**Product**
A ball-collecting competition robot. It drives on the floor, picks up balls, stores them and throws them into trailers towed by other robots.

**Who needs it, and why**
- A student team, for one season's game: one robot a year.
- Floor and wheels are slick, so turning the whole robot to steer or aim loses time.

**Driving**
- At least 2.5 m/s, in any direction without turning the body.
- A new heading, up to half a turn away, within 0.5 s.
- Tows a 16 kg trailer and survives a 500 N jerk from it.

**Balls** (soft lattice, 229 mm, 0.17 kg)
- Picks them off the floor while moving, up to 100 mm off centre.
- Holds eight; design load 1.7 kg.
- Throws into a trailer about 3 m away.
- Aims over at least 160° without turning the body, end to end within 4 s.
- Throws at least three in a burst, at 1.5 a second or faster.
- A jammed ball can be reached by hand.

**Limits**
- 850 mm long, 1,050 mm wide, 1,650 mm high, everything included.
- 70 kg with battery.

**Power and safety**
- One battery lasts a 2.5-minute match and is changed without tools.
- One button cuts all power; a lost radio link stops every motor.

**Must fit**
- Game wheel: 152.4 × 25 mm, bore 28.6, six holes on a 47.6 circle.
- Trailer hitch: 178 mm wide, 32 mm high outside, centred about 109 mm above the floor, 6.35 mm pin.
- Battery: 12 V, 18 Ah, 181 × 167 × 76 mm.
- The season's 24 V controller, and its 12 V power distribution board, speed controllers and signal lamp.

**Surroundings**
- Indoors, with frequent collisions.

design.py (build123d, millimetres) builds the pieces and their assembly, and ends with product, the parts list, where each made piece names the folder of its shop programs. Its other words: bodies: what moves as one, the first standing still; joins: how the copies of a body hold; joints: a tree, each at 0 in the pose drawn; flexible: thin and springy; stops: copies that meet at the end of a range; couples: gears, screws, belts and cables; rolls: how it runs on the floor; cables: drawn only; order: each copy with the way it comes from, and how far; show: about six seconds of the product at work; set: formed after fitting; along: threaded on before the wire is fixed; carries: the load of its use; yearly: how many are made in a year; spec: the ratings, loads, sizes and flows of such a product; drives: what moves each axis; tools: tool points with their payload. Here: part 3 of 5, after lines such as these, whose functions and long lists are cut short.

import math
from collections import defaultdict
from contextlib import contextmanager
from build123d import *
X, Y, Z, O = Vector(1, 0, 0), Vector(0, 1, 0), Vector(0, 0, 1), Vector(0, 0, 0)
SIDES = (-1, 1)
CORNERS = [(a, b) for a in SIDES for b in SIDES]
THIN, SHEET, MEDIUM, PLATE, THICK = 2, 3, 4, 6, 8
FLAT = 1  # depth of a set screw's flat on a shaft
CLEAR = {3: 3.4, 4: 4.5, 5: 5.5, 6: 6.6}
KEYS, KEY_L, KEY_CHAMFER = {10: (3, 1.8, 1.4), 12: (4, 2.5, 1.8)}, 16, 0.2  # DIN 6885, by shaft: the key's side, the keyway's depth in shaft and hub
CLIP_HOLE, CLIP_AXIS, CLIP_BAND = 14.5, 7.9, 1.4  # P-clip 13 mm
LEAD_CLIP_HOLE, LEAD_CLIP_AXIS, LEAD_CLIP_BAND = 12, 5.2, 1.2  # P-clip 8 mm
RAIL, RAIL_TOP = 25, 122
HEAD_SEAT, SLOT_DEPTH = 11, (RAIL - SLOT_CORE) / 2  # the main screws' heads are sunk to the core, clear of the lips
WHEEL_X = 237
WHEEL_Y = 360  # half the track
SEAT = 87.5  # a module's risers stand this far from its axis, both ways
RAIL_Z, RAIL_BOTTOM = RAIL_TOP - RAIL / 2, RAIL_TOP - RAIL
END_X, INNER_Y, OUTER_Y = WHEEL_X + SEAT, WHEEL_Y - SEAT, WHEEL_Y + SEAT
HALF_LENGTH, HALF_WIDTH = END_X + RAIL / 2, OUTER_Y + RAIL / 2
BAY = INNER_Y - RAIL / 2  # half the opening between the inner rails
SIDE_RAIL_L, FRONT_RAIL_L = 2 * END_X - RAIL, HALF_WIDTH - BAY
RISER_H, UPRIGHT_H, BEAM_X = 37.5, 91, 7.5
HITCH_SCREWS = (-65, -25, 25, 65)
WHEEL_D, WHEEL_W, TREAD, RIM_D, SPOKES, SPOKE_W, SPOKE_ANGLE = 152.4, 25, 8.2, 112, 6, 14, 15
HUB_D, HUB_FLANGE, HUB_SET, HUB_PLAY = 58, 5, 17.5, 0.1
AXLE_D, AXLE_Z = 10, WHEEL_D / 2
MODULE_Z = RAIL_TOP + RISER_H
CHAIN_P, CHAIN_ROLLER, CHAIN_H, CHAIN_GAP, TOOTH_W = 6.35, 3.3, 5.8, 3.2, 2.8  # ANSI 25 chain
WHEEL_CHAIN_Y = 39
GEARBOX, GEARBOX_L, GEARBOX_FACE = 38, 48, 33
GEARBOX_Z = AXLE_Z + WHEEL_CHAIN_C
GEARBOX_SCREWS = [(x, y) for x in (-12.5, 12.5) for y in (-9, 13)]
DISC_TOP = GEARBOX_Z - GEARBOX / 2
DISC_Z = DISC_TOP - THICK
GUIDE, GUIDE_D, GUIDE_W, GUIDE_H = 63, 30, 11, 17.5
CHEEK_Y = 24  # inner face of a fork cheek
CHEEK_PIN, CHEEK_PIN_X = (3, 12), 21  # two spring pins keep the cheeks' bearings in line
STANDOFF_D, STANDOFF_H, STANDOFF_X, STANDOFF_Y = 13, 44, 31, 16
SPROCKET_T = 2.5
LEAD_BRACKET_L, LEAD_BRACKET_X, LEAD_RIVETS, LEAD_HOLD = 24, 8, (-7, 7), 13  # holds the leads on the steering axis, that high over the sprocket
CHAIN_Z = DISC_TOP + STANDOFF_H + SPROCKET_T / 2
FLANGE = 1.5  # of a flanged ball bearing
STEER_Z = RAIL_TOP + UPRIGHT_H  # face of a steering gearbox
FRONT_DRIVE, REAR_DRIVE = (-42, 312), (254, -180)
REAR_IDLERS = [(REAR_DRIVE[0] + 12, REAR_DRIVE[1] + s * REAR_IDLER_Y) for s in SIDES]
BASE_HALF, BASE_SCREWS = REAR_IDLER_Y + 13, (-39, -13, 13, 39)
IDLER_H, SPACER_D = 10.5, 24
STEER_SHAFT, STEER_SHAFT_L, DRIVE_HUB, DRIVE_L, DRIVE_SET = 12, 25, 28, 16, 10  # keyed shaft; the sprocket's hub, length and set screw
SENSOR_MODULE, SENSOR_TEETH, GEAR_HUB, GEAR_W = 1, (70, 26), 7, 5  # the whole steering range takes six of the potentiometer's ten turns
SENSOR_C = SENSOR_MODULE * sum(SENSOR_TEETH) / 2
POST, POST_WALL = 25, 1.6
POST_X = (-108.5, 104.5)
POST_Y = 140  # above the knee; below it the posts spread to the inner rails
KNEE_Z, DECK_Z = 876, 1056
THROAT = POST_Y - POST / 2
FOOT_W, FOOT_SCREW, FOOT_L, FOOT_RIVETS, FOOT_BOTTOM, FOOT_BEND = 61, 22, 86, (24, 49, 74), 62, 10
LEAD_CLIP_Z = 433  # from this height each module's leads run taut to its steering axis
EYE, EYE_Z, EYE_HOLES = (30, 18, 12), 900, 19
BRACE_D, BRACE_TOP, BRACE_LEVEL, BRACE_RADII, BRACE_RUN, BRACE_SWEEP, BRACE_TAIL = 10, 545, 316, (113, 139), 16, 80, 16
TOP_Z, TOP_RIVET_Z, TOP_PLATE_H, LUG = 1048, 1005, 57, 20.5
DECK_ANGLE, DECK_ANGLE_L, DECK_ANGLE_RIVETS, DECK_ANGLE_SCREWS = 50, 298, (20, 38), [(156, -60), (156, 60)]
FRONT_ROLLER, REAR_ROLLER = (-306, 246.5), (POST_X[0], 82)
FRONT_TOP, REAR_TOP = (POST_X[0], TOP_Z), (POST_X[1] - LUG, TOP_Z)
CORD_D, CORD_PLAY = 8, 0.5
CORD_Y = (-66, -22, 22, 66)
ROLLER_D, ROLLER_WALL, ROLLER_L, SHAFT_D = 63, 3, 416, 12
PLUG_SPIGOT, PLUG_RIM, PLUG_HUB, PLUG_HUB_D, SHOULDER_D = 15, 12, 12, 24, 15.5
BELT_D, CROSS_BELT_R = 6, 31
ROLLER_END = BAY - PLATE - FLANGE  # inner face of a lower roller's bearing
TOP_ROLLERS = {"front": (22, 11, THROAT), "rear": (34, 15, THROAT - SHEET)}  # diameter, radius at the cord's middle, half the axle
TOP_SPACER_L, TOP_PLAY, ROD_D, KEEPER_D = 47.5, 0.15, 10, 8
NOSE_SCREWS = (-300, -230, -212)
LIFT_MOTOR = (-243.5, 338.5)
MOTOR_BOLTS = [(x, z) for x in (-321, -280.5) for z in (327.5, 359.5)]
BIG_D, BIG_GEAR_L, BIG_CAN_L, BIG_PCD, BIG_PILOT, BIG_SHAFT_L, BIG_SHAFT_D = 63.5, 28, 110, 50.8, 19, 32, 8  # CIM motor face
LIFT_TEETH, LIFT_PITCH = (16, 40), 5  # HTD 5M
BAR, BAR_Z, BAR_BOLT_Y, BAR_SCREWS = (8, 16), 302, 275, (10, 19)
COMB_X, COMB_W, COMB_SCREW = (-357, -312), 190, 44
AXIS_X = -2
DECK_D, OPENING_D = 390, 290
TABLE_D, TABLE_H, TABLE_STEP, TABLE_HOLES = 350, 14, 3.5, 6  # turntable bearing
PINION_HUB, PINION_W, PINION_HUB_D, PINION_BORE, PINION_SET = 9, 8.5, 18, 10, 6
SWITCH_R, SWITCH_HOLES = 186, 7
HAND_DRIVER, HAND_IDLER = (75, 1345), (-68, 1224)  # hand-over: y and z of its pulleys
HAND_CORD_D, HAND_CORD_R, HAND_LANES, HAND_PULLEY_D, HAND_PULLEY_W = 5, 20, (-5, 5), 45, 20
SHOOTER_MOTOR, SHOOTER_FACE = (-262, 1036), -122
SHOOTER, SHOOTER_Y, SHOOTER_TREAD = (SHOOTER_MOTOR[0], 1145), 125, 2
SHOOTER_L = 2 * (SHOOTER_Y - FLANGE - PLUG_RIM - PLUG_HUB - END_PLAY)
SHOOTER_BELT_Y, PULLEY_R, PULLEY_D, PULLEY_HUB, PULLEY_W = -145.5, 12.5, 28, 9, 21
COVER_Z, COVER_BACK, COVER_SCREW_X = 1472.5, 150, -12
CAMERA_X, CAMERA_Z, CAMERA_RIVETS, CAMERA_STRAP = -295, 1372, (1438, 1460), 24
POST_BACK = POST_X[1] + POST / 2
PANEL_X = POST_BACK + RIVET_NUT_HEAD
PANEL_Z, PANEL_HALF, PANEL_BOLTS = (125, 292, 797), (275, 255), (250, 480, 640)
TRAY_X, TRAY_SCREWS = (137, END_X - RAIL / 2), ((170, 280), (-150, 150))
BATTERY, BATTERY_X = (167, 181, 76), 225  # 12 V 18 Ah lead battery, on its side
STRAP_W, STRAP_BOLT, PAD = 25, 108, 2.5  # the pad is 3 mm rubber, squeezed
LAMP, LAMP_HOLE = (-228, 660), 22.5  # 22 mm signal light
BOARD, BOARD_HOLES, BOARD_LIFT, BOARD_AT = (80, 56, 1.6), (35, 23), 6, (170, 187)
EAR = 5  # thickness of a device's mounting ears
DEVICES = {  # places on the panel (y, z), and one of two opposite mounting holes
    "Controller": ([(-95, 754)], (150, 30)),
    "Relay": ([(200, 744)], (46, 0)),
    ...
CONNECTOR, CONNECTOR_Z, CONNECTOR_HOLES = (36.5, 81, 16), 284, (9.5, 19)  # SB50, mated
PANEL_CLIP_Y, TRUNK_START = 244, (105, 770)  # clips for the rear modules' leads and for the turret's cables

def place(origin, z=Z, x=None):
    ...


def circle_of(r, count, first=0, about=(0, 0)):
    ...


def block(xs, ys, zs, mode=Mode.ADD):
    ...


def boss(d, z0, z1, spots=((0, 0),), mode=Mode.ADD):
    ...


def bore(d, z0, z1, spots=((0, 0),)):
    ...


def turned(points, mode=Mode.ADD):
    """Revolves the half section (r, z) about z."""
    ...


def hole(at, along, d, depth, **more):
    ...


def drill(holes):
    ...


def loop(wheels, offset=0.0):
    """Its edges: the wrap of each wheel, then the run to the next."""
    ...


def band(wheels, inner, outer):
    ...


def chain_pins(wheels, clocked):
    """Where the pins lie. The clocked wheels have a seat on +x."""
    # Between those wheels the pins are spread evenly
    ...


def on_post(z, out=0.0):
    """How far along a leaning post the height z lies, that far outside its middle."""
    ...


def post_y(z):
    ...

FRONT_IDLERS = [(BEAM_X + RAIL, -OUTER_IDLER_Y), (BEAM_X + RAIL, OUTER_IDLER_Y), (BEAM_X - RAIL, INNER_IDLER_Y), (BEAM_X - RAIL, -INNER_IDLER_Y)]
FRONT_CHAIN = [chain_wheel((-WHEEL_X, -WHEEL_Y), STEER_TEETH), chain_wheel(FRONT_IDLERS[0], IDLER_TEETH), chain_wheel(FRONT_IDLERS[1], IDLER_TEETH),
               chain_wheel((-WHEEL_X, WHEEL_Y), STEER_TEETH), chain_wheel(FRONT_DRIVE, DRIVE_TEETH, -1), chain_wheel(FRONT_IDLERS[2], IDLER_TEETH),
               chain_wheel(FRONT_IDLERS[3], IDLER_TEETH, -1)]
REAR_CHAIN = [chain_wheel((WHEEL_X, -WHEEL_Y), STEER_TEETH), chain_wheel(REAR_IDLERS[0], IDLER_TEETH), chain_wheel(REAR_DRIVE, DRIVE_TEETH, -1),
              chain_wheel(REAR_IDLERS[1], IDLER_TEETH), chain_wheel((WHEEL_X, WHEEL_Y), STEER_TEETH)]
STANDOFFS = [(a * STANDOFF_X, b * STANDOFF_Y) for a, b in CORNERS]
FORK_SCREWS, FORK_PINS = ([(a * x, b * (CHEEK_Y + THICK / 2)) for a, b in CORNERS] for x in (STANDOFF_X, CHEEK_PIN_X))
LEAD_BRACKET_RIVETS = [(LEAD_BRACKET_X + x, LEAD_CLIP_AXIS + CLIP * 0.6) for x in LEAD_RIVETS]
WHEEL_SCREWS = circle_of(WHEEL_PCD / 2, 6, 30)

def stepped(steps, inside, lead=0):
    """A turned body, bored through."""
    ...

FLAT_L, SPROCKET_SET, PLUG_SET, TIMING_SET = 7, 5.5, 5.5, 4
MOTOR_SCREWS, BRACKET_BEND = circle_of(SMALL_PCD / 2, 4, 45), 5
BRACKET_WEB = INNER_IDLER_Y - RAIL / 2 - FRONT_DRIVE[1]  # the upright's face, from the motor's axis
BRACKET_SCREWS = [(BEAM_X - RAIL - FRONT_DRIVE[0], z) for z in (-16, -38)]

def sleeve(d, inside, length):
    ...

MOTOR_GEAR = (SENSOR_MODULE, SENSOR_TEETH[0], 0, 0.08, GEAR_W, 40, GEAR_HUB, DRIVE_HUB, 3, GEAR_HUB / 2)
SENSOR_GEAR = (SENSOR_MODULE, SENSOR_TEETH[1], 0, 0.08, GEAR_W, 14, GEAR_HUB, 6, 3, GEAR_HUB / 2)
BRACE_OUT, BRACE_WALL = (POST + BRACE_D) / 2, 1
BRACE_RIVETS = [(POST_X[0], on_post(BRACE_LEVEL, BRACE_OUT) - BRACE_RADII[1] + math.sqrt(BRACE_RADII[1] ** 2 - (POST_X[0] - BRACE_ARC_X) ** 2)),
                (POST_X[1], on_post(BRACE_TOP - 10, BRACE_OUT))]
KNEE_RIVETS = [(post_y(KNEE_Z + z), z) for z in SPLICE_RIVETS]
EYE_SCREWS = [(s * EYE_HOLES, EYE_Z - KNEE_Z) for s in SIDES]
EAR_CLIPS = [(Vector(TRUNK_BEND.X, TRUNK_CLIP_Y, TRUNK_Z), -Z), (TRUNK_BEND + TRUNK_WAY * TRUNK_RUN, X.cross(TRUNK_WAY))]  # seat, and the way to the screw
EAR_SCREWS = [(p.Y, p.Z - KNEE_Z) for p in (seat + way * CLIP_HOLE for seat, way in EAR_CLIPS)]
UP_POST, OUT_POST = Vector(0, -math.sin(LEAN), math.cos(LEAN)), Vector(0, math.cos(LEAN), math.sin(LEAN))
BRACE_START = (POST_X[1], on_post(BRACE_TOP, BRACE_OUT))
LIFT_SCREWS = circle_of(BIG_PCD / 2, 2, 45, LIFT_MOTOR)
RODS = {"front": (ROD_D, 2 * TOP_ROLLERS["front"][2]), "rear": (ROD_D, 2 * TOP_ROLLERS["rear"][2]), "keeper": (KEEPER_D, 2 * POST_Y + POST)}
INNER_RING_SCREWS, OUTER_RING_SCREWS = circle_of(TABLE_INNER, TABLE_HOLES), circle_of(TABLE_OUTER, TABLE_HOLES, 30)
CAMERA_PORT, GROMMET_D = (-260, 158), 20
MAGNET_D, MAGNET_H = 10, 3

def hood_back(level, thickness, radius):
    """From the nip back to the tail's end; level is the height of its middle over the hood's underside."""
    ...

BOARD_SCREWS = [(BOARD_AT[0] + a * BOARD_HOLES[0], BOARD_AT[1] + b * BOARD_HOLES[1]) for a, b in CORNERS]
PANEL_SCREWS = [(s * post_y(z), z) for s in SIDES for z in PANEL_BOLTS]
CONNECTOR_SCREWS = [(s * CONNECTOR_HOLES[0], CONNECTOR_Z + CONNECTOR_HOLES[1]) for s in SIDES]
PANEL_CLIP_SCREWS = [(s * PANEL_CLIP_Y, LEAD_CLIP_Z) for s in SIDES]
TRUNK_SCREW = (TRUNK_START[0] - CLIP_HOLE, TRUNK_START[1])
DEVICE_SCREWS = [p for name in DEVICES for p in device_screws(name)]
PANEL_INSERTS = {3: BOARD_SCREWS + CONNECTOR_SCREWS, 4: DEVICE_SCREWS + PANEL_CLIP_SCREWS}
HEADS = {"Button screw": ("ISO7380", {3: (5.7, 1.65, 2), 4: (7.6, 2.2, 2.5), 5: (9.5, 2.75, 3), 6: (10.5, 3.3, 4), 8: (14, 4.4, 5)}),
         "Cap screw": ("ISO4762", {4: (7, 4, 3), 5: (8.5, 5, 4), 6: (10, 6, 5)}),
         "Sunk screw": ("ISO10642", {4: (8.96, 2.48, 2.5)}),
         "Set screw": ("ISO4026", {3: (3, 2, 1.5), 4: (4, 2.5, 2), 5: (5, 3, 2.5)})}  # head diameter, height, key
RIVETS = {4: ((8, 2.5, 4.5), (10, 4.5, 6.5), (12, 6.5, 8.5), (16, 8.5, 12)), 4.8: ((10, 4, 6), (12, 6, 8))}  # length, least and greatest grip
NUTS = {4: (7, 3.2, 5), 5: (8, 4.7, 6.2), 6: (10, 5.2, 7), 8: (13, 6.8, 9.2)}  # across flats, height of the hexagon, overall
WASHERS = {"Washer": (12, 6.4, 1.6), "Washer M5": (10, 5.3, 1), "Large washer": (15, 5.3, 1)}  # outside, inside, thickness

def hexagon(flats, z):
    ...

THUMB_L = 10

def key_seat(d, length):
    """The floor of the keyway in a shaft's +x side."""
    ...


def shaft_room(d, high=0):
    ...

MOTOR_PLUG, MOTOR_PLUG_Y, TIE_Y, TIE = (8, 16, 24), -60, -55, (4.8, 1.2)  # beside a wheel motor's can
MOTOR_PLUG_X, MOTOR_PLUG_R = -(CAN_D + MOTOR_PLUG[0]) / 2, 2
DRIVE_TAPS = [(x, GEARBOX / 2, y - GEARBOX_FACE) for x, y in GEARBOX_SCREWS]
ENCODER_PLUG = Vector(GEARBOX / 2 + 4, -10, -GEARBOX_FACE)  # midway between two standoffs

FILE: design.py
def make_drive_gearbox():
    with BuildPart() as case:
        with BuildSketch():
            RectangleRounded(GEARBOX, GEARBOX, 1.5)
        extrude(amount=-GEARBOX_L)
        block((GEARBOX / 2, ENCODER_PLUG.X), (ENCODER_PLUG.Y - 5, ENCODER_PLUG.Y + 5), (ENCODER_PLUG.Z - 4, ENCODER_PLUG.Z + 4))  # encoder's socket
        bore(6, -1, 0, circle_of(17.5, 2, 45))
        shaft_room(AXLE_D)
        drill([hole(p, -Y, 4, 8) for p in DRIVE_TAPS])
    return case.part


def seams(d, heights):
    """V-grooves round a case, where its parts meet."""
    for z in heights:
        turned([(d / 2 - 0.8, z), (d / 2 + 0.2, z - 1), (d / 2 + 0.2, z + 1)], Mode.SUBTRACT)


STEER_GEAR_L = 42


def make_round_gearbox(length, shaft_d):
    with BuildPart() as case:
        boss(GEARBOX, -length, 0)
        seams(GEARBOX, (-7, 7 - length))
        boss(16, 0, 2)
        shaft_room(shaft_d, 2)
        bore(4, -8, 0, MOTOR_SCREWS)
    return case.part


TURRET_GEARBOX, FEEDER_GEARBOX = (15, 17, 11, GEARBOX), (8, 18, 9, 55)  # lengths of head, ring and back plate; width of that plate


def make_small_gearbox(head, ring, back, wide):
    with BuildPart() as case:
        block((-GEARBOX / 2, GEARBOX / 2), (-GEARBOX / 2, GEARBOX / 2), (-head, 0))
        boss(GEARBOX - 8, -head - ring, -head)
        block((-wide / 2, wide / 2), (-GEARBOX / 2, GEARBOX / 2), (-head - ring - back, -head - ring))
        shaft_room(PINION_BORE)
        bore(4, -7, 0, MOTOR_SCREWS)
    return case.part


def make_gearbox_ring(head, ring, *_):
    with BuildPart() as band_:
        stepped([(GEARBOX - 0.2, -head - ring), (0, -head)], GEARBOX - 8)
    return band_.part


BIG_TAPS, TIE_BOLTS = circle_of(BIG_PCD / 2, 4), circle_of(BIG_PCD / 2, 2, 90)
BIG_L = BIG_GEAR_L + BIG_CAN_L
BIG_LEADS = [Vector(s * 22, 0, -BIG_L) for s in SIDES]


def make_big_motor(length, shaft_d):
    """CIM motor; the longer one has a planetary stage of its own diameter."""
    with BuildPart() as motor:
        stepped([(BIG_D, -length), (BIG_PILOT, 0), (0, 2.5)], 0)
        seams(BIG_D, (8 - length, -max(length - BIG_CAN_L, 8)))
        boss(30, -length - 3, -length)
        boss(10, -length - 3, -length, TIE_BOLTS)
        chamfer(motor.edges().group_by(Axis.Z)[0], 1.5)
        for x, y in TIE_BOLTS:
            extrude(Pos(x, y) * hexagon(4, -length - 3), 2.5, mode=Mode.SUBTRACT)
        shaft_room(shaft_d, 2.5)
        bore(5, -10, 0, BIG_TAPS)
    return motor.part


def make_potentiometer():
    with BuildPart() as pot:
        boss(22, -19, 0)
        boss(9, 0, 7)
        block((-4, 4), (-15, -10), (-17, -3))  # tags
        shaft_room(6, 7)
    return pot.part


def make_panel_nut(size, flats, high):
    with BuildPart() as nut:
        extrude(hexagon(flats, 0), high)
        bore(size, 0, high)
    return nut.part


LIFT_RADII = [n * LIFT_PITCH / 2 / math.pi for n in LIFT_TEETH]
LIFT_BELT_W, LIFT_BELT_MID = 9, 13


def make_timing_pulley(teeth):
    tips = teeth * LIFT_PITCH / math.pi - 1.14
    with BuildPart() as pulley:
        stepped([(SHOULDER_D, 0), (PLUG_HUB_D, 0.5), (tips + 6, LIFT_BELT_MID - 6), (tips, LIFT_BELT_MID - 5), (tips + 6, LIFT_BELT_MID + 5), (0, LIFT_BELT_MID + 6)], SHAFT_D)
        bore(3, LIFT_BELT_MID - 5, LIFT_BELT_MID + 5, circle_of(tips / 2 - 0.6, teeth))
        drill([hole((PLUG_HUB_D / 2, 0, TIMING_SET), -X, 4, PLUG_HUB_D / 2)])
    return pulley.part


def pair(a, b, r1, r2):
    """Two wheels for a loop, about the first."""
    return [(0, 0, r1), (b[0] - a[0], b[1] - a[1], r2)]


def make_timing_belt():
    with BuildPart() as belt:
        extrude(band(pair(FRONT_ROLLER, LIFT_MOTOR, *LIFT_RADII[::-1]), -0.57, 1.2), LIFT_BELT_W / 2, dir=Z, both=True)
    return belt.part


FRONT_CORD = pair(FRONT_ROLLER, FRONT_TOP, (ROLLER_D + CORD_D) / 2, TOP_ROLLERS["front"][1])
REAR_CORD = pair(REAR_ROLLER, REAR_TOP, (ROLLER_D + CORD_D) / 2, TOP_ROLLERS["rear"][1])
CROSSED_BELT = pair(FRONT_ROLLER, REAR_ROLLER, CROSS_BELT_R, -CROSS_BELT_R)
SHOOTER_BELT = pair(SHOOTER_MOTOR, SHOOTER, PULLEY_R, PULLEY_R)
HAND_CORD = pair(HAND_DRIVER, HAND_IDLER, HAND_CORD_R, HAND_CORD_R)


def make_round_belt(wheels, d):
    """Where the belt is crossed, its runs give way to each other."""
    edges = loop(wheels)
    if wheels[0][2] * wheels[1][2] < 0:
        for k, side in zip((1, 3), SIDES):
            edges[k] = Edge.make_spline([edges[k] @ 0, edges[k] @ 0.5 + Z * side * (d / 2 + 0.3), edges[k] @ 1], [edges[k] % 0] * 2)
    with BuildPart() as belt:
        with BuildSketch(Plane(edges[0] @ 0, x_dir=Z, z_dir=edges[0] % 0)):
            Circle(d / 2)
        sweep(path=Wire(edges))
    return belt.part


def make_shooter_tread():
    return sleeve(ROLLER_D + 2 * SHOOTER_TREAD, ROLLER_D, SHOOTER_L)


def make_hood_lining():
    """Grips the ball, so that it rolls along the hood."""
    with BuildPart() as lining:
        hood_back(-SHOOTER_TREAD / 2, SHOOTER_TREAD, SHOOTER_TREAD / 2)
    return lining.part


TABLE_RING, TABLE_RACE = TABLE_H - TABLE_STEP, (OPENING_D + TABLE_D) / 4


def table_race(gap):
    return [(TABLE_RACE + gap, TABLE_H / 2 - 2), (TABLE_RACE + gap + 2, TABLE_H / 2), (TABLE_RACE + gap, TABLE_H / 2 + 2)]


def make_turntable_inner():
    with BuildPart() as ring:
        turned([(OPENING_D / 2, 0), (TABLE_RACE, 0), *table_race(0), (TABLE_RACE, TABLE_RING), (OPENING_D / 2, TABLE_RING)])
        drill([hole((x, y, TABLE_RING), -Z, CLEAR[4], TABLE_RING, countersink=9) for x, y in INNER_RING_SCREWS])
    return ring.part


def make_turntable_outer():
    with BuildPart() as ring:
        turned([(TABLE_D / 2, TABLE_STEP), (TABLE_RACE + 0.1, TABLE_STEP), *table_race(0.1), (TABLE_RACE + 0.1, TABLE_H), (TABLE_D / 2, TABLE_H)])
        bore(4, TABLE_STEP, TABLE_H, OUTER_RING_SCREWS)
    return ring.part


def make_reed_switch():
    with BuildPart() as switch:
        block((-11.5, 11.5), (-4, 8), (0, 6))
        bore(3.2, 0, 6, [(s * SWITCH_HOLES, 0) for s in SIDES])
    return switch.part

def make_grommet():
    with BuildPart() as grommet:
        for z in (0, -SHEET - 2):
            boss(GROMMET_D + 5, z, z + 2)
        fillet(grommet.edges().filter_by(GeomType.CIRCLE), 0.8)
        boss(GROMMET_D, -SHEET, 0)
        bore(GROMMET_D - 5, -SHEET - 2, 2)
        fillet([e for e in grommet.edges().filter_by(GeomType.CIRCLE) if e.radius < GROMMET_D / 2 - 2], 0.4)
    return grommet.part


def make_magnet():
    with BuildPart() as magnet:
        boss(MAGNET_D, 0, MAGNET_H)
    return magnet.part


def make_photo_eye():
    """It looks along +z, between the middle cords."""
    with BuildPart() as eye:
        case(*EYE[:2], 0, EYE[2])
        case(2 * EYE_HOLES + 8, 8, 0, SHEET)
        bore(3.2, 0, SHEET, [(s * EYE_HOLES, 0) for s in SIDES])
        bore(9, EYE[2] - 1, EYE[2], [(s * 7, 0) for s in SIDES])  # lenses
    return eye.part


CAMERA_DROP, CAMERA_LENS, CAMERA_BODY, CAMERA_SIDE = COVER_Z - CAMERA_Z, -26, (-21, 12), 34


def make_camera():
    """It hangs by its stem, whose top is the origin."""
    eye = (CAMERA_BODY[0], 0, CAMERA_SIDE / 2 - CAMERA_DROP)
    with BuildPart() as camera:
        block(CAMERA_BODY, (-CAMERA_SIDE / 2, CAMERA_SIDE / 2), (-CAMERA_DROP, CAMERA_SIDE - CAMERA_DROP))
        fillet(camera.edges().filter_by(Axis.X), 5)
        with BuildSketch(Plane(eye, z_dir=-X)):
            Circle(CAMERA_SIDE / 2 - 0.5)
        extrude(amount=CAMERA_BODY[0] - CAMERA_LENS)
        boss(12, CAMERA_SIDE - CAMERA_DROP, 0)
        bore(6, -12, 0)
        drill([hole((CAMERA_LENS, *eye[1:]), X, 20, 2)])
        drill([hole((x, CAMERA_SIDE / 2, 8 - CAMERA_DROP), -Y, 2.5, 2, countersink=5) for x in (-15, -5)])  # the case's screws
        block(CAMERA_BODY, (CAMERA_SIDE / 2 - 1, CAMERA_SIDE / 2), (14 - CAMERA_DROP, 15 - CAMERA_DROP), Mode.SUBTRACT)  # and its seam
    return camera.part


POLE = Vector(-BATTERY[0] / 2 - 11, 75, 66)


def make_battery():
    with BuildPart() as battery:
        Box(*BATTERY, align=(Align.CENTER, Align.CENTER, Align.MIN))
        fillet(battery.edges().filter_by(Axis.X), 3)
        for s in SIDES:
            block((POLE.X, -BATTERY[0] / 2), (s * (POLE.Y - 6), s * (POLE.Y + 6)), (POLE.Z - 2, POLE.Z + 2))
    return battery.part


def make_terminal_boot():
    """About the terminal's tip; the lead leaves it upward."""
    long = -BATTERY[0] / 2 - POLE.X
    with BuildPart() as boot:
        block((-2, long), (-8, 8), (-4, 9))
        fillet(boot.edges().filter_by(Axis.X), 1.5)
        block((0, long), (-6, 6), (-2, 2), Mode.SUBTRACT)
        bore(7.5, 0, 9, [(5, 0)])
    return boot.part


def make_battery_pad():
    with BuildPart() as pad:
        Box(STRAP_W, BATTERY[1] - 20, PAD, align=(Align.CENTER, Align.CENTER, Align.MIN))
    return pad.part


def ears(name, size):
    """A device's base with its two mounting holes."""
    u, v = DEVICES[name][1]
    block((-size[0] / 2, size[0] / 2), (-size[1] / 2, size[1] / 2), (0, EAR))
    bore(CLEAR[4], 0, EAR, [(s * u, s * v) for s in SIDES])


def case(width, height, z0, z1, at=(0, 0), mode=Mode.ADD):
    block((at[0] - width / 2, at[0] + width / 2), (at[1] - height / 2, at[1] + height / 2), (z0, z1), mode)


def make_controller():
    with BuildPart() as unit:
        ears("Controller", (311, 86))
        case(289, 86, EAR, 59)
        for k in range(8):  # module bays, each with its socket
            case(1.5, 86, 33, 59, (-62 + 25 * k, 0), Mode.SUBTRACT)
            case(10, 56, 54, 59, (-49.5 + 25 * k, 0), Mode.SUBTRACT)
        for s in SIDES:
            for low, high in ((13, 18), (20, 25), (29, 33)):  # cooling ribs at both ends
                case(14, 86, low, high, (s * 144.5, 0), Mode.SUBTRACT)
            case(14, 16, 49, 59, (-110, s * 14), Mode.SUBTRACT)  # network sockets
    return unit.part


def small_box(name):
    with BuildPart() as unit:
        ears(name, (102, 52))
        case(80, 52, EAR, 33)
    return unit.part


def make_relay():
    return small_box("Relay")


def make_wireless_bridge():
    return small_box("Wireless bridge")


def make_distribution_board():
    with BuildPart() as unit:
        ears("Distribution board", (160, 220))
        case(132, 220, EAR, 10)
        case(120, 170, 6, 10, (0, 9), Mode.SUBTRACT)  # sockets
        case(50, 22, 10, 37, (0, -99))  # battery studs
    return unit.part


def make_branch_breakers():
    with BuildPart() as unit:
        case(132, 190, 10, 32, (0, 9))
        case(120, 170, 6, 10, (0, 9))
        with Locations((0, 6, 38.5)), GridLocations(56, 19, 2, 8):
            Box(30, 8, 13)
    return unit.part


def fan_grille(d, top):
    with BuildSketch(Plane.XY.offset(top)) as grille:
        Circle(d / 2)
        Circle(d / 4.5, mode=Mode.SUBTRACT)
        Rectangle(d, 3, mode=Mode.SUBTRACT)
        Rectangle(3, d, mode=Mode.SUBTRACT)
    return grille.sketch


def make_small_speed_controller():
    with BuildPart() as unit:
        ears("Small speed controller", (70, 53))
        case(46, 53, EAR, 33)
        case(68, 26, EAR, 18)  # screw terminals at both ends
        case(42, 50, 33, 52)
        boss(5, 52, 54, [(a * 16, b * 16) for a, b in CORNERS])
        extrude(fan_grille(37, 52), -6, mode=Mode.SUBTRACT)
    return unit.part


def make_large_speed_controller():
    with BuildPart() as unit:
        ears("Large speed controller", (108, 96))
        case(86, 96, EAR, 20)
        case(106, 40, EAR, 22)  # screw terminals at both ends
        for z, width, height in ((20, 84, 94), (38, 80, 90), (52, 64, 72)):
            with BuildSketch(Plane.XY.offset(z)):
                RectangleRounded(width, height, 12)
        loft(ruled=True)
        extrude(fan_grille(52, 52), -4, mode=Mode.SUBTRACT)
        for s in SIDES:
            case(96, 4, 17, 19, (0, s * 48), Mode.SUBTRACT)  # seam between base and cover
            for y in (-12, 2, 10):  # cooling slots
                case(12, 4, 24, 48, (s * 40, y), Mode.SUBTRACT)
    return unit.part


def make_main_breaker():
    with BuildPart() as unit:
        ears("Main breaker", (48, 73))
        case(48, 46, EAR, 34)
        boss(11, 34, 42, [(0, 8)])  # stop button
        boss(12, EAR, 26, [(-9, 29), (9, -29)])  # studs
    return unit.part


def make_battery_connector():
    # Its two halves are drawn as one; the lower one pulls out with the battery
    with BuildPart() as unit:
        case(*CONNECTOR[:2], 0, CONNECTOR[2])
        case(CONNECTOR[0], 1, CONNECTOR[2] - 1, CONNECTOR[2], mode=Mode.SUBTRACT)
        bore(3.6, 0, CONNECTOR[2], [(s * CONNECTOR_HOLES[0], CONNECTOR_HOLES[1]) for s in SIDES])
    return unit.part


def make_digital_breakout():
    with BuildPart() as unit:
        ears("Digital breakout", (160, 74))
        case(138, 74, EAR, 14)
        case(130, 68, 14, 17)
        case(100, 8, 17, 25, (0, 29))  # headers
        case(70, 12, 17, 21, (0, -24))
    return unit.part


LAMP_BODY, LAMP_LENS, LAMP_STEM = 23, 18, 39


def make_signal_lamp():
    """It points along +z from the panel's front face."""
    with BuildPart() as lamp:
        stepped([(14, -LAMP_STEM), (22, 10 - LAMP_STEM), (36, 0), (43, 4), (0, LAMP_BODY)], 0)
        seams(43, (7, LAMP_BODY - 3))
    return lamp.part


def make_signal_lens():
    with BuildPart() as lens:
        turned([(0, LAMP_BODY), (20, LAMP_BODY), (19, LAMP_BODY + 10), (16, LAMP_BODY + LAMP_LENS - 1), (0, LAMP_BODY + LAMP_LENS)])
    return lens.part


def make_board_spacer():
    return sleeve(6, 3.2, BOARD_LIFT)


# ======== Where each copy stands, what it moves with, and when it goes in

PLACES, BODIES = defaultdict(list), defaultdict(list, frame=[])
JOINS, JOINTS, STOPS, COUPLES, DRIVES, STEPS, SLOTTED, FASTENERS = [], [], [], [], [], [[]], {}, {}


def copy(name, location, body="frame"):
    PLACES[name].append(location)
    BODIES[body].append(f"{name}-{len(PLACES[name])}")
    return BODIES[body][-1]


def put(copies, way=None, travel=60, **more):
    step = {"put": [copies] if isinstance(copies, str) else copies, **more}
    STEPS[-1].append(step if way is None else {**step, "from": list(Vector(way)), "travel": travel})
    return copies


def fit(name, location, way=None, travel=60, body="frame", **more):
    return put(copy(name, location, body), way, travel, **more)


@contextmanager
def group(way, travel=60, **more):
    """What is built aside, and then goes in as one."""
    STEPS.append([])
    yield
    steps = STEPS.pop()
    name = steps[0]["put"][0].lstrip("@") + " group" if "put" in steps[0] else steps[0]["group"] + " built"
    STEPS[-1].append({"group": name, "steps": steps})
    put("@" + name, way, travel, **more)


def screws(size, length, spots, way, body="frame", kind="Button screw"):
    """Their heads bear at the spots and point that way.

    Those without a lock nut get thread locker. It would craze polycarbonate, so those through the wheels and on the panel go in dry, with a nylon patch.
    """
    name = f"{kind} M{size}x{length}"
    FASTENERS[name] = {"bought": f"{HEADS[kind][0]} M{size}x{length}", "finish": "blackened steel"}
    return put([copy(name, place(p, way), body) for p in spots], way, length + 3)


def nuts(size, spots, way, body="frame"):
    FASTENERS[f"Lock nut M{size}"] = {"bought": f"ISO10511 M{size}"}
    put([copy(f"Lock nut M{size}", place(p, way), body) for p in spots], way, NUTS[size][2] + 5)


def washers(name, spots, way, body="frame"):
    """Gives the places of the heads that bear on them."""
    put([copy(name, place(p, way), body) for p in spots], way, 20)
    return [Vector(p) + way * WASHERS[name][2] for p in spots]


def bolts(size, length, grip, spots, way, body="frame", kind="Button screw"):
    screws(size, length, spots, way, body, kind)
    nuts(size, [Vector(p) - way * grip for p in spots], -way, body)


def rivets(d, grip, spots, way, body="frame"):
    name = f"Rivet {d} grip {grip:g}"
    length, low, high = next(size for size in RIVETS[d] if size[1] <= grip <= size[2])
    FASTENERS[name] = {"bought": f"steel blind rivet {d} x {length}, dome, zinc steel, grip {low} to {high}", "material": "mild steel", "finish": "zinc steel", "grams": 2, "set": True}
    return put([copy(name, place(p, way), body) for p in spots], way, grip + d + 3)


def press_in(name, spots, way, host, body="frame", travel=15):
    pressed = put([copy(name, place(p, way), body) for p in spots], way, travel)
    JOINS.extend([piece, host, "press"] for piece in pressed)
    return pressed


def set_screw(size, length, hub, shaft_d, z, body, flat=FLAT):
    """In the hub's +x side, on its shaft's flat."""
    at = hub * Pos(shaft_d / 2 - flat + length, 0, z)
    screws(size, length, [at.position], Plane(hub).x_dir, body, "Set screw")


def fit_key(shaft_, shaft_d, length, body):
    fit(f"Key {KEYS[shaft_d][0]}", shaft_ * key_seat(shaft_d, length).location, Plane(shaft_).x_dir, 8, body)


def lead_clip(screw, way, to_loop, body="frame"):
    """Its screw stands at that point of a face that looks that way. Gives the middle of its loop, and the place of the screw's head."""
    seat = Vector(screw) + to_loop * LEAD_CLIP_HOLE
    fit("Lead clip", place(seat, way, -to_loop), way, 15, body)
    return seat + way * LEAD_CLIP_AXIS, Vector(screw) + way * 2 * LEAD_CLIP_BAND


def profile(name, location, length, way=None, travel=60):
    """A T-slot bar; its slot nuts are set to their places before it is fitted."""
    with group(way, travel):
        bar = fit(name, location)
        SLOTTED[bar] = (Plane(location).z_dir, put([], Plane(location).z_dir, length + 20))
    return bar


def slot_screws(bar, spots, way, grip, kind="Button screw"):
    """M5 screws through that much, into slot nuts under the spots on the bar's face."""
    along, loaded = SLOTTED[bar]
    loaded += [copy("Slot nut", place(p, way, along)) for p in spots]
    screws(5, max(n for n in (8, 10, 12, 16, 35, 50) if n <= grip + 7.01), [Vector(p) + way * grip for p in spots], way, kind=kind)


def hinge(name, on, at, axis, **more):
    JOINTS.append({"name": name, "type": "hinge", "on": on, "moves": name, "at": list(Vector(at)), "axis": list(Vector(axis)), **more})
    return name


def couple(follows, drive, between, **how):
    COUPLES.append({"follows": follows, "drive": drive, "between": between, **how})


def bearing(kind, location, seat, outer_body, inner_body, way):
    """Its shaft is a sliding fit, and is located by the hubs that are set on it."""
    rings = put([copy(f"Bearing {kind} outer", location, outer_body), copy(f"Bearing {kind} inner", location, inner_body)], way, 15)
    JOINS.append([rings[0], seat, "press"])


def meshed(teeth, phase, other_teeth, toward):
    """How a gear is turned to mesh with one that is turned by phase, and sees it in that direction."""
    return toward + 180 - (0.5 - (toward - phase) * teeth / 360) % 1 * 360 / other_teeth


def upright_plane(x, y, z):
    """For a plate that is drawn as seen from -y; its thickness runs toward -y."""
    return place((x, y, z), -Y)


# ---- Frame
SIDE_RAILS = {}
REAR_RAIL = profile("Rear rail", place((END_X, -HALF_WIDTH, RAIL_Z), Y), 2 * HALF_WIDTH)
for y in (-OUTER_Y, -INNER_Y, INNER_Y, OUTER_Y):
    SIDE_RAILS[y] = profile("Side rail", place((-SIDE_RAIL_L / 2, y, RAIL_Z), X), SIDE_RAIL_L, -X)
    screws(6, 35, [(HALF_LENGTH - SLOT_DEPTH, y, RAIL_Z)], X, kind="Cap screw")
FRONT_RAILS = {s: profile("Front rail", place((-END_X, s * BAY, RAIL_Z), Y * s, -X), FRONT_RAIL_L, -X) for s in SIDES}
screws(6, 35, [(SLOT_DEPTH - HALF_LENGTH, y, RAIL_Z) for y in SIDE_RAILS], -X, kind="Cap screw")
fit("Hitch spacer", place((HALF_LENGTH + RAIL / 2, 0, RAIL_Z), Y), X)
fit("Hitch", place((HALF_LENGTH + RAIL, 0, RAIL_Z), Y, Z), X)
slot_screws(REAR_RAIL, [(HALF_LENGTH, y, RAIL_Z) for y in HITCH_SCREWS], X, RAIL + SHEET, "Cap screw")

BEAM_TOP = RAIL_TOP + 2 * RAIL
BEAM = profile("Cross beam", place((BEAM_X, HALF_WIDTH, RAIL_TOP + RAIL), -Y), 2 * HALF_WIDTH, Z)
for y, rail in SIDE_RAILS.items():
    head = washers("Washer M5", [(BEAM_X, y, BEAM_TOP - SLOT_DEPTH)], Z)[0]
    slot_screws(rail, [(BEAM_X, y, RAIL_TOP)], Z, head.Z - RAIL_TOP, "Cap screw")
fit("Rear comb", Pos(BEAM_X, 0, BEAM_TOP), Z)
slot_screws(BEAM, [(BEAM_X, s * COMB_SCREW, BEAM_TOP) for s in SIDES], Z, SHEET)
UPRIGHTS = []
for x, y in FRONT_IDLERS:
    away, out = X * math.copysign(1, x - BEAM_X), Y * math.copysign(1, y)
    UPRIGHTS.append(profile("Upright", Pos(x, y, RAIL_TOP), UPRIGHT_H, Z, 100))
    corner = Vector(x, y, RAIL_TOP + RAIL) + (out - away) * RAIL / 2
    fit("Upright bracket", place(corner, away.cross(out), away), Z)
    slot_screws(UPRIGHTS[-1], [corner + (away + Z * s) * RAIL / 2 for s in SIDES], out, SHEET)
    slot_screws(BEAM, [corner + (out + Z * s) * RAIL / 2 for s in SIDES], away, SHEET)

with group(Z):
    tray = fit("Battery tray", Pos(BATTERY_X, 0, RAIL_BOTTOM))
    press_in("Clinch nut", [(BATTERY_X, s * STRAP_BOLT, RAIL_BOTTOM) for s in SIDES], -Z, tray)
for s in SIDES:
    slot_screws(SIDE_RAILS[s * INNER_Y], [(x, s * BAY, RAIL_Z) for x in TRAY_SCREWS[0]], -Y * s, THIN)
slot_screws(REAR_RAIL, [(TRAY_X[1], y, RAIL_Z) for y in TRAY_SCREWS[1]], -X, THIN)


# ---- Wheel modules
MODULES = {(-1, -1): "front left", (-1, 1): "front right", (1, -1): "rear left", (1, 1): "rear right"}
STEER_SPROCKETS, ROLLING, SPROCKET_TOP = {}, [], DISC_TOP + STANDOFF_H + SPROCKET_T
for (a, b), name in MODULES.items():
    centre = Vector(a * WHEEL_X, b * WHEEL_Y)
    spot = lambda x, y, z: centre + Vector(x, y, z)
    steer = hinge(f"{name} steering", "frame", spot(0, 0, DISC_Z), Z, range=[-180, 180])
    wheel, output = hinge(f"{name} wheel", steer, spot(0, 0, AXLE_Z), -Y), hinge(f"{name} gearbox", steer, spot(0, 0, GEARBOX_Z), -Y)

    under = {}
    for u, v in CORNERS:
        at, y = spot(u * SEAT, v * SEAT, RAIL_TOP), b * WHEEL_Y + v * SEAT
        under[u, v] = SIDE_RAILS[y] if u != a else REAR_RAIL if a > 0 else FRONT_RAILS[b]
        if v != b:
            fit("Riser", Pos(at), Z)
            continue
        riser = profile("Riser", Pos(at), RISER_H, Z)
        for way in [-X * u] + [X * u] * (u != a):
            corner = at + way * RAIL / 2
            fit("Corner bracket", place(corner, way.cross(Z), way), Z)
            slot_screws(SIDE_RAILS[y], [corner + way * RAIL / 2], Z, SHEET)
            slot_screws(riser, [corner + Z * RAIL / 2], way, SHEET)
    fit("Module plate", Pos(spot(0, 0, MODULE_Z)), Y * b, 220)
    for (u, v), rail in under.items():
        slot_screws(rail, [spot(u * SEAT, v * SEAT, RAIL_TOP)], Z, RISER_H + PLATE)

    axle, face = place(spot(0, 0, AXLE_Z), Y), place(spot(0, GEARBOX_FACE, GEARBOX_Z), Y)
    chain_plane = Pos(0, 0, WHEEL_CHAIN_Y - GEARBOX_FACE)
    with group(None, path=[[0, 0, 130], [0, b * 220, 0]]):
        disc = fit("Steering disc", Pos(spot(0, 0, DISC_Z)), body=steer)
        with group(Z):
            motor = put([copy("Drive gearbox", face, steer), copy("Drive shaft", face, output), copy("Drive motor", face * Pos(0, 0, -GEARBOX_L), steer)])
            top = fit("Wheel sprocket", face * chain_plane, Y, 30, output)
            set_screw(5, 8, face * chain_plane, AXLE_D, SPROCKET_SET, output)
            lead_plug = fit("Motor plug", place(spot(MOTOR_PLUG_X, MOTOR_PLUG_Y, GEARBOX_Z), Y), -X, 30, steer)
            tie = fit("Motor tie", place(spot(0, TIE_Y, GEARBOX_Z), Y), body=steer, in_place="tied")
            JOINS += [[tie, held, "tie"] for held in (motor[2], lead_plug)]
        screws(4, 14, [spot(x, y, DISC_Z) for x, y in GEARBOX_SCREWS], -Z, steer, "Cap screw")
        for s in SIDES:
            with group(-Z, 30):
                cheek = fit("Fork cheek", upright_plane(*spot(0, s * (CHEEK_Y + THICK / 2) + THICK / 2, AXLE_Z)), body=steer)
                bearing("F6900", place(spot(0, s * (CHEEK_Y - FLANGE), AXLE_Z), Y * s), cheek, steer, wheel, -Y * s)
                pins = press_in("Cheek pin", [spot(x, y, DISC_Z + CHEEK_PIN[1] / 2) for x, y in FORK_PINS if y * s > 0], Z, cheek, steer)
                JOINS += [[pin, disc, "press"] for pin in pins]
        screws(4, 16, [spot(x, y, DISC_TOP) for x, y in FORK_SCREWS], Z, steer, "Cap screw")
        put([copy("Standoff", Pos(spot(x, y, DISC_TOP)), steer) for x, y in STANDOFFS], Z)
        screws(5, 16, [spot(x, y, DISC_Z) for x, y in STANDOFFS], -Z, steer)
        with group(Z):
            STEER_SPROCKETS[a, b] = fit("Steering sprocket", Pos(spot(0, 0, DISC_TOP + STANDOFF_H)), body=steer)
            with group(Z, 30):
                bracket = fit("Lead bracket", place(spot(LEAD_BRACKET_X, LEAD_CLIP_AXIS, SPROCKET_TOP), X, Y), body=steer)
                press_in("Clinch nut", [spot(LEAD_CLIP_HOLE, LEAD_CLIP_AXIS + SHEET, SPROCKET_TOP + LEAD_HOLD)], Y, bracket, steer)
            rivets(4, SPROCKET_T + SHEET, [spot(x, y, DISC_TOP + STANDOFF_H) for x, y in LEAD_BRACKET_RIVETS], -Z, steer)
        fit("Edge trim", Pos(spot(0, 0, DISC_TOP + STANDOFF_H)), body=steer, in_place="wound")
        screws(5, 12, [spot(x, y, SPROCKET_TOP) for x, y in STANDOFFS], Z, steer)
        screws(4, 8, lead_clip(spot(LEAD_CLIP_HOLE, LEAD_CLIP_AXIS, SPROCKET_TOP + LEAD_HOLD), -Y, -X, steer)[1:], -Y, steer)
    for k, (u, v) in enumerate(CORNERS):
        at = spot(u * GUIDE, v * GUIDE, MODULE_Z + PLATE)
        guide = hinge(f"{name} guide {k + 1}", "frame", at, Z)
        parts = put([copy("Guide wheel", Pos(at), guide), copy("Guide bush", Pos(at))], path=[[6 * u, 6 * v, 0], [0, 0, 80]])
        couple(guide, steer, [parts[0], disc], friction=True)
    bolts(8, 35, GUIDE_H + PLATE, [spot(u * GUIDE, v * GUIDE, MODULE_Z + PLATE + GUIDE_H) for u, v in CORNERS], Z)

    with group(-Z, 160):
        tread = put([copy("Wheel", axle, wheel), copy("Tread", axle, wheel)])[1]
        fit("Wheel hub", axle, -Y, 50, wheel)
        screws(5, 35, washers("Large washer", [(axle * Pos(x, y, WHEEL_W / 2)).position for x, y in WHEEL_SCREWS], Y, wheel), Y, wheel)
    fit("Axle", axle, Y, 90, wheel)
    set_screw(5, 10, axle, AXLE_D, HUB_SET, wheel)
    low = fit("Wheel sprocket", axle * Pos(0, 0, WHEEL_CHAIN_Y), Y, 30, wheel)
    set_screw(5, 8, axle * Pos(0, 0, WHEEL_CHAIN_Y), AXLE_D, SPROCKET_SET, wheel)
    chain = fit("Wheel chain", place(spot(0, WHEEL_CHAIN_Y, AXLE_Z), Y), body=steer, in_place="threaded")
    couple(output, wheel, [top, low], belt=chain)
    # RS-550, 19300 rpm: 0.06 N m at 11 A, 0.23 at its breaker's 40 A; through 48 at 70 %
    DRIVES.append({"joint": wheel, "by": motor[:2], "rated": 2, "peak": 7.5, "speed": 2400})
    ROLLING.append([wheel, tread])


# ---- Steering drives
def seat_angle(wheels, pins, k):
    """How wheel k is turned, so that a seat takes the pin in the middle of its wrap."""
    middle = loop(wheels)[2 * k] @ 0.5
    pin = min(pins, key=lambda p: (p - middle).length)
    return math.degrees(math.atan2(pin.Y - wheels[k][1], pin.X - wheels[k][0]))


def steering_motor(end, xy, turn):
    """Gear motor and angle sensor, on a plate that is already there. The gears go on with the wheels straight and the sensor at half its resistance."""
    face, pot = Pos(*xy, STEER_Z), Pos(xy[0] - SENSOR_C, xy[1], STEER_Z)
    shaft_, sensor = hinge(f"{end} steering motor", "frame", face.position, Z), hinge(f"{end} steering sensor", "frame", pot.position, Z)
    rotor, wiper = face * Rot(0, 0, turn), pot * Rot(0, 0, meshed(SENSOR_TEETH[0], turn, SENSOR_TEETH[1], 180))
    motor = put([copy("Steering gearbox", face), copy("Steering shaft", rotor, shaft_), copy("Steering motor", face * Pos(0, 0, -STEER_GEAR_L))], -Z, 40)
    screws(4, 10, [(xy[0] + x, xy[1] + y, STEER_Z + MEDIUM) for x, y in MOTOR_SCREWS], Z)
    put([copy("Potentiometer", pot), copy("Potentiometer shaft", wiper, sensor)], -Z, 40)
    fit("Potentiometer nut", pot * Pos(0, 0, MEDIUM), Z, 30)
    fit_key(rotor, STEER_SHAFT, STEER_SHAFT_L, shaft_)
    drive = fit("Drive sprocket", rotor * Pos(0, 0, CHAIN_Z - STEER_Z), Z, 30, shaft_)
    set_screw(4, 6, rotor * Pos(0, 0, CHAIN_Z - STEER_Z), STEER_SHAFT, DRIVE_SET, shaft_, KEYS[STEER_SHAFT][1] - KEYS[STEER_SHAFT][0])
    gears, lift = [], Pos(0, 0, CHAIN_Z + TOOTH_W / 2 - STEER_Z)
    # RS-550, 0.17 N m at its breaker's 30 A; through 100 and 54:24 at 70 %. The peak presses the key's flank with 105 MPa
    DRIVES.append({"joint": f"{end} left steering", "by": motor[:2], "rated": 8.5, "peak": 25, "speed": 515})

    def add_gears():
        for piece, hub_, body, sizes, length, flat in (("Sensor gear", wiper * lift, sensor, SENSOR_GEAR, 5, FLAT), ("Motor gear", rotor * lift, shaft_, MOTOR_GEAR, 6, 0)):
            with group(Z, 30):
                gears.append(fit(piece, hub_, body=body))
                set_screw(sizes[8], length, hub_, sizes[7], sizes[9], body, flat)
        couple(sensor, shaft_, gears, ratio=-SENSOR_TEETH[0] / SENSOR_TEETH[1])
    return shaft_, drive, add_gears


for a, end, wheels, clocked, drive_at, idlers in ((-1, "front", FRONT_CHAIN, (0, 3), FRONT_DRIVE, FRONT_IDLERS), (1, "rear", REAR_CHAIN, (0, 4), REAR_DRIVE, REAR_IDLERS)):
    pins = chain_pins(wheels, clocked)
    turns = {w[:2]: seat_angle(wheels, pins, k) for k, w in enumerate(wheels)}
    if a > 0:
        with group(Z):
            fit("Steering base", Pos(*drive_at, RAIL_TOP))
            put([copy("Pillar", Pos(x, y, RAIL_TOP + PLATE)) for x, y in idlers], Z)
            screws(6, 16, [(x, y, RAIL_TOP) for x, y in idlers], -Z)
        slot_screws(REAR_RAIL, [(END_X, drive_at[1] + y, RAIL_TOP) for y in BASE_SCREWS], Z, PLATE)
    with group(None, path=[[0, -1, 0], [0, 0, 120]] if a < 0 else [[0, 0, 120]]):
        fit("Steering bracket" if a < 0 else "Rear steering plate", Pos(*drive_at, STEER_Z))
        motor_body, drive, add_gears = steering_motor(end, drive_at, turns[drive_at])
    if a < 0:
        slot_screws(UPRIGHTS[2], [(drive_at[0] + x, drive_at[1] + BRACKET_WEB, STEER_Z + z) for x, z in BRACKET_SCREWS], -Y, MEDIUM)
        put([copy("Idler spacer", Pos(x, y, STEER_Z)) for x, y in idlers if y < 0], Z, 20)
    followers = [(f"{end} right steering", STEER_SPROCKETS[a, 1]), (motor_body, drive)]
    for k, xy in enumerate(idlers):
        at = Pos(*xy, STEER_Z + MEDIUM) * Rot(0, 0, turns[xy])
        body = hinge(f"{end} idler {k + 1}", "frame", at.position, Z)
        followers.append((body, put([copy("Idler", at, body), copy("Idler bush", at)], Z, 20)[0]))
    screws(6, 30, [(x, y, STEER_Z + MEDIUM + IDLER_H) for x, y in idlers], Z)
    chain = fit(f"{end.title()} steering chain", Pos(0, 0, CHAIN_Z), in_place="threaded")
    for (body, piece), xy in zip(followers, [(a * WHEEL_X, WHEEL_Y), drive_at, *idlers]):
        couple(body, f"{end} left steering", [piece, STEER_SPROCKETS[a, -1]], belt=chain, crossed=any(w[:2] == xy and w[2] < 0 for w in wheels))
    add_gears()


# ---- Elevator, lower part
def roller(tube, length, at, body, way=None, travel=60):
    """A tube with its two plugs, whose glue sets with the shaft through both; gives them, the plugs with their places."""
    made = fit(tube, at * Pos(0, 0, -length / 2), way, travel, body)
    plugs = []
    for s in SIDES:
        end = at * place((0, 0, s * length / 2), Z * s)
        plugs.append((fit("Roller plug", end, Plane(end).z_dir, 80, body), end))
        JOINS.append([plugs[-1][0], made, "glue"])
    return made, plugs


def lock_plugs(plugs, body):
    for _, end in plugs:
        set_screw(5, 6, end, SHAFT_D, PLUG_RIM + PLUG_SET, body)


LIFT_FACE = place((LIFT_MOTOR[0], -BAY - PLATE, LIFT_MOTOR[1]), Y)


def elevator_drive(pulley):
    """On the tall nose plate. The endless belt is slipped over the roller before the other plate goes on."""
    body, hub = hinge("elevator motor", "frame", LIFT_FACE.position, Y), place((LIFT_MOTOR[0], -ROLLER_END, LIFT_MOTOR[1]), Y)
    with group(-Y):
        fit("Motor plate", upright_plane(LIFT_MOTOR[0], -BAY, LIFT_MOTOR[1]))
        motor = put([copy("Elevator motor", LIFT_FACE * Rot(0, 0, 45)), copy("Elevator motor shaft", LIFT_FACE, body)], -Y)
        screws(5, 12, [(x, -BAY, z) for x, z in LIFT_SCREWS], Y)
    bolts(6, 20, 2 * PLATE, [(x, PLATE - BAY, z) for x, z in MOTOR_BOLTS], Y)
    small = fit("Motor pulley", hub, Y, 30, body)
    set_screw(4, 6, hub, SHAFT_D, TIMING_SET, body)
    belt = fit("Timing belt", upright_plane(FRONT_ROLLER[0], LIFT_BELT_MID - ROLLER_END, FRONT_ROLLER[1]), in_place="wound")
    couple(body, "front roller", [small, pulley], belt=belt)
    # CIM, 5310 rpm: 0.4 N m at 25 A, 0.69 at its breaker's 40 A; through 3.67 and 2.5 at 85 %
    DRIVES.append({"joint": "front roller", "by": motor, "rated": 3.1, "peak": 5.3, "speed": 3470})


LOWER = {}
for name, (x, z) in (("front roller", FRONT_ROLLER), ("rear roller", REAR_ROLLER)):
    front, at = name == "front roller", place((x, 0, z), Y)
    hinge(name, "frame", at.position, Y)
    with group(-X if front else Z, 170):  # all is threaded on the shaft at the bench, the two bearing plates last
        fit("Roller shaft", at, body=name)
        tube, plugs = roller("Roller tube", ROLLER_L, at, name, Y, 2 * BAY)
        lock_plugs(plugs, name)
        for s in SIDES:
            driven, end = front and s < 0, at * place((0, 0, s * ROLLER_END), -Z * s)
            collar = fit("Roller pulley" if driven else "Roller spacer", end, Y * s, 40, name)
            with group(Y * s, 40):
                if front:
                    plate = fit("Tall nose plate" if driven else "Short nose plate", upright_plane(x, s * (BAY - PLATE / 2) + PLATE / 2, z))
                else:
                    plate = fit("Front foot", Pos(x, s * BAY, RAIL_TOP) * Rot(0, 0, 90 - 90 * s))
                bearing("F6901", place((x, s * ROLLER_END, z), Y * s), plate, "frame", name, -Y * s)
            if driven:
                set_screw(4, 6, end, SHAFT_D, TIMING_SET, name)
                elevator_drive(collar)
    for s in SIDES:
        rail, spots = SIDE_RAILS[s * INNER_Y], NOSE_SCREWS[:1] if front else [x + a * FOOT_SCREW for a in SIDES]
        slot_screws(rail, [(u, s * BAY, RAIL_Z) for u in spots], -Y * s, PLATE)
        if front:
            fit("Intake guide", place((0, s * (BAY - PLATE), RAIL_Z), -Y * s), -Y * s, 40)
            slot_screws(rail, [(u, s * BAY, RAIL_Z) for u in NOSE_SCREWS[1:]], -Y * s, PLATE + SHEET)
    LOWER[name] = {"tube": tube, "plug": plugs[1][0]}
belt = fit("Crossed belt", upright_plane(FRONT_ROLLER[0], (ROLLER_L + PLUG_RIM) / 2, FRONT_ROLLER[1]), in_place="wound")
couple("rear roller", "front roller", [LOWER[n]["plug"] for n in ("rear roller", "front roller")], belt=belt, crossed=True)

for s in SIDES:
    fit("Rear foot", Pos(POST_X[1], s * BAY, RAIL_TOP) * Rot(0, 0, 90 - 90 * s), -Y * s, 40)
    slot_screws(SIDE_RAILS[s * INNER_Y], [(POST_X[1] + a * FOOT_SCREW, s * BAY, RAIL_Z) for a in SIDES], -Y * s, PLATE)
for s in SIDES:
    fit("Nose bracket", place((-HALF_LENGTH, s * BAY, BAR_Z), Z * s), -X)
    screws(4, 8, [(x - HALF_LENGTH, s * (BAY + SHEET), BAR_Z) for x in BAR_SCREWS], Y * s)
BAR_X = -HALF_LENGTH - BAR[0] / 2
fit("Nose bar", upright_plane(BAR_X, 0, BAR_Z), -X)
bolts(5, 20, BAR[0] + SHEET, [(-HALF_LENGTH - BAR[0], s * BAR_BOLT_Y, BAR_Z) for s in SIDES], -X)
fit("Cord comb", Pos(BAR_X, 0, BAR_Z + BAR[1] / 2), Z)
screws(4, 10, [(BAR_X, s * COMB_SCREW, BAR_Z + BAR[1] / 2 + SHEET) for s in SIDES], Z)

# ---- Tower
LEAD_CLIPS = {}  # where each module's leads are last held, and the way they run there
for s in SIDES:
    up, out = Vector(0, s * UP_POST.Y, UP_POST.Z), Vector(0, s * OUT_POST.Y, OUT_POST.Z)
    heel = Vector(0, s * post_y(RAIL_TOP), RAIL_TOP)
    for x, lower, upper in zip(POST_X, ("Front post", "Rear post"), ("Front upper post", "Rear upper post")):
        post = fit(lower, place(heel + X * x, up, X * s), up, 130)
        rivets(4.8, PLATE + POST_WALL, [heel + X * x + up * d - out * (POST / 2 + PLATE) for d in FOOT_RIVETS], -out)
        if x > 0:
            JOINS.extend([nut, post, "stake"] for nut in put([copy("Rivet nut", place((POST_BACK, s * post_y(z), z), X)) for z in PANEL_BOLTS], X, 15))
        else:
            middle, head = lead_clip(heel + X * x + up * on_post(LEAD_CLIP_Z, POST / 2) + out * POST / 2, out, (up - X).normalized())
            rivets(4, 2 * LEAD_CLIP_BAND + POST_WALL, [head], out)
            LEAD_CLIPS[-1, s] = middle, -(up + X).normalized()
        fit(upper, Pos(x, s * POST_Y, KNEE_Z), Z)
        for face in SIDES if x < 0 else (-1,):
            fit("Splice plate", place((x + face * (POST / 2 + THIN / 2) - s * THIN / 2, s * POST_Y, KNEE_Z), X * s, Y * s), X * face, 30)
            rivets(4, THIN + POST_WALL, [(x + face * (POST / 2 + THIN), s * y, KNEE_Z + z) for y, z in KNEE_RIVETS], X * face)
    fit("Side brace", place(heel + X * BRACE_START[0] + up * BRACE_START[1] + out * BRACE_OUT, X.cross(up), X), up, 130)
    rivets(4, BRACE_D + POST_WALL, [heel + X * x + up * d + out * (POST / 2 + BRACE_D) for x, d in BRACE_RIVETS], out)
brace = fit("Knee brace", place((POST_BACK, 0, KNEE_Z), X), X)

# Blind rivets, whose ends are upset inside the posts
JOINS += [[rivet, brace, "stake"] for rivet in rivets(4, PLATE + POST_WALL, [(POST_BACK + PLATE, s * y, KNEE_Z + z) for s in SIDES for y, z in KNEE_RIVETS], X)]
fit("Photo-eye", place((POST_BACK, 0, EYE_Z), -X), -X, 20)
screws(3, 8, [(POST_BACK - SHEET, y, KNEE_Z + z) for y, z in EYE_SCREWS], -X)
fit("Deck angle", place((POST_BACK, 0, DECK_Z), Y), X)
rivets(4.8, SHEET + POST_WALL, [(POST_BACK + SHEET, s * POST_Y, DECK_Z - drop) for s in SIDES for drop in DECK_ANGLE_RIVETS], X)
for s in SIDES:
    fit("Post plug", Pos(POST_X[0], s * POST_Y, DECK_Z), Z, 40)
    for x, face, way, heights in ((POST_X[0], POST_Y + POST / 2, s, [TOP_RIVET_Z]), (POST_X[1], THROAT, -s, [TOP_RIVET_Z, TOP_Z])):
        fit("Top plate", upright_plane(x, s * face + (way + 1) * SHEET / 2, DECK_Z), Y * way, 30)
        rivets(4.8, SHEET + POST_WALL, [(x, s * face + way * SHEET, z) for z in heights], Y * way)
fit("Cord keeper", place((POST_X[0] - LUG, -RODS["keeper"][1] / 2, TOP_Z), Y), -X)
for s in SIDES:
    screws(5, 12, [(POST_X[0] - LUG, s * (POST_Y + POST / 2 + SHEET), TOP_Z)], Y * s)

for end, (x, z), grip, length in (("front", FRONT_TOP, POST + SHEET, 40), ("rear", REAR_TOP, SHEET, 12)):
    body, half = hinge(f"{end} top roller", "frame", (x, 0, z), Y), TOP_ROLLERS[end][2]
    with group(Z):
        top = fit(f"{end.title()} top roller", place((x, 0, z), Y), body=body)
        for s in SIDES:
            bearing("6800", place((x, s * (half - TOP_SPACER_L), z), -Y * s), top, body, "frame", Y * s)
        fit(f"{end.title()} top axle", place((x, -half, z), Y), Y, 2 * half)
        for s in SIDES:
            fit("Top spacer", place((x, s * half, z), -Y * s), Y * s)
    for s in SIDES:
        screws(5, length, [(x, s * (half + grip), z)], Y * s)
    low = FRONT_ROLLER if end == "front" else REAR_ROLLER
    cords = put([copy(f"{end.title()} cord", upright_plane(low[0], y, low[1])) for y in CORD_Y], in_place="wound")
    for cord in cords:
        couple(body, f"{end} roller", [top, LOWER[f"{end} roller"]["tube"]], belt=cord)


# ---- Electrics
def on_panel(y, z, out=0.0):
    return Vector(PANEL_X + PLATE + out, y, z)


with group(None, path=[[8, 0, 0], [0, 0, 130], [300, 0, 0]]):
    panel = fit("Panel", place((PANEL_X, 0, 0), X))
    for size, spots in PANEL_INSERTS.items():  # pressed in hot
        press_in(f"Insert M{size}", [on_panel(y, z) for y, z in spots], X, panel)
    for name, (spots, _) in DEVICES.items():
        parts = put([copy(part, place(on_panel(y, z), X)) for y, z in spots for part in [name] + ["Branch breakers"] * (name == "Distribution board")], X)
        if name == "Distribution board":  # the breakers plug into it one by one
            JOINS.append([*parts, "press"])
    screws(4, 10, [on_panel(y, z, EAR) for y, z in DEVICE_SCREWS], X)
    fit("Battery connector", place(on_panel(0, CONNECTOR_Z), X), X)
    screws(3, 20, [on_panel(y, z, CONNECTOR[2]) for y, z in CONNECTOR_SCREWS], X)
    put([copy("Board spacer", place(on_panel(y, z), X)) for y, z in BOARD_SCREWS], X)
    fit("Sensor board", place(on_panel(*BOARD_AT, BOARD_LIFT), X), X)
    screws(3, 12, [on_panel(y, z, BOARD_LIFT + BOARD[2]) for y, z in BOARD_SCREWS], X)
    for s, (y, z) in zip(SIDES, PANEL_CLIP_SCREWS):
        middle, head = lead_clip(on_panel(y, z), X, (Y * s + Z).normalized())
        screws(4, 8, [head], X)
        LEAD_CLIPS[1, s] = middle, (Y * s - Z).normalized()
screws(5, 20, [on_panel(y, z) for y, z in PANEL_SCREWS], X)
fit("Cable clip", place(on_panel(*TRUNK_START), X, -Y), X, 20)
bolts(5, 16, 2 * CLIP_BAND + PLATE, [on_panel(*TRUNK_SCREW, 2 * CLIP_BAND)], X)
put([copy("Cable clip", place(seat, X, way)) for seat, way in EAR_CLIPS], X, 20)
screws(5, 10, [(POST_BACK + PLATE + 2 * CLIP_BAND, y, KNEE_Z + z) for y, z in EAR_SCREWS], X)
put([copy(part, place((PANEL_X, *LAMP), -X)) for part in ("Signal lamp", "Signal lens")], -X)
fit("Signal lamp nut", place(on_panel(*LAMP), X), X)
with group(None, path=[[0, 0, 30], [300, 0, 0]]):  # between matches it is changed this way, with no tool
    battery = fit("Battery", Pos(BATTERY_X, 0, RAIL_BOTTOM + THIN))
    boots = put([copy("Terminal boot", Pos(BATTERY_X + POLE.X, s * POLE.Y, RAIL_BOTTOM + THIN + POLE.Z)) for s in SIDES], -X, 20)
    JOINS += [[boot, battery, "press"] for boot in boots]
with group(None, path=[[0, 0, 30], [300, 0, 0]]):
    strap = fit("Battery strap", Pos(BATTERY_X, 0, RAIL_BOTTOM + THIN))
    JOINS.append([fit("Battery pad", Pos(BATTERY_X, 0, RAIL_BOTTOM + THIN + BATTERY[2]), -Z, 90), strap, "glue"])
put([copy("Thumb screw", Pos(BATTERY_X, s * STRAP_BOLT, RAIL_BOTTOM + 2 * THIN)) for s in SIDES], Z, THUMB_L + 3)


# ---- Turret
def top(x, y, z):
    return Vector(AXIS_X + x, y, z)
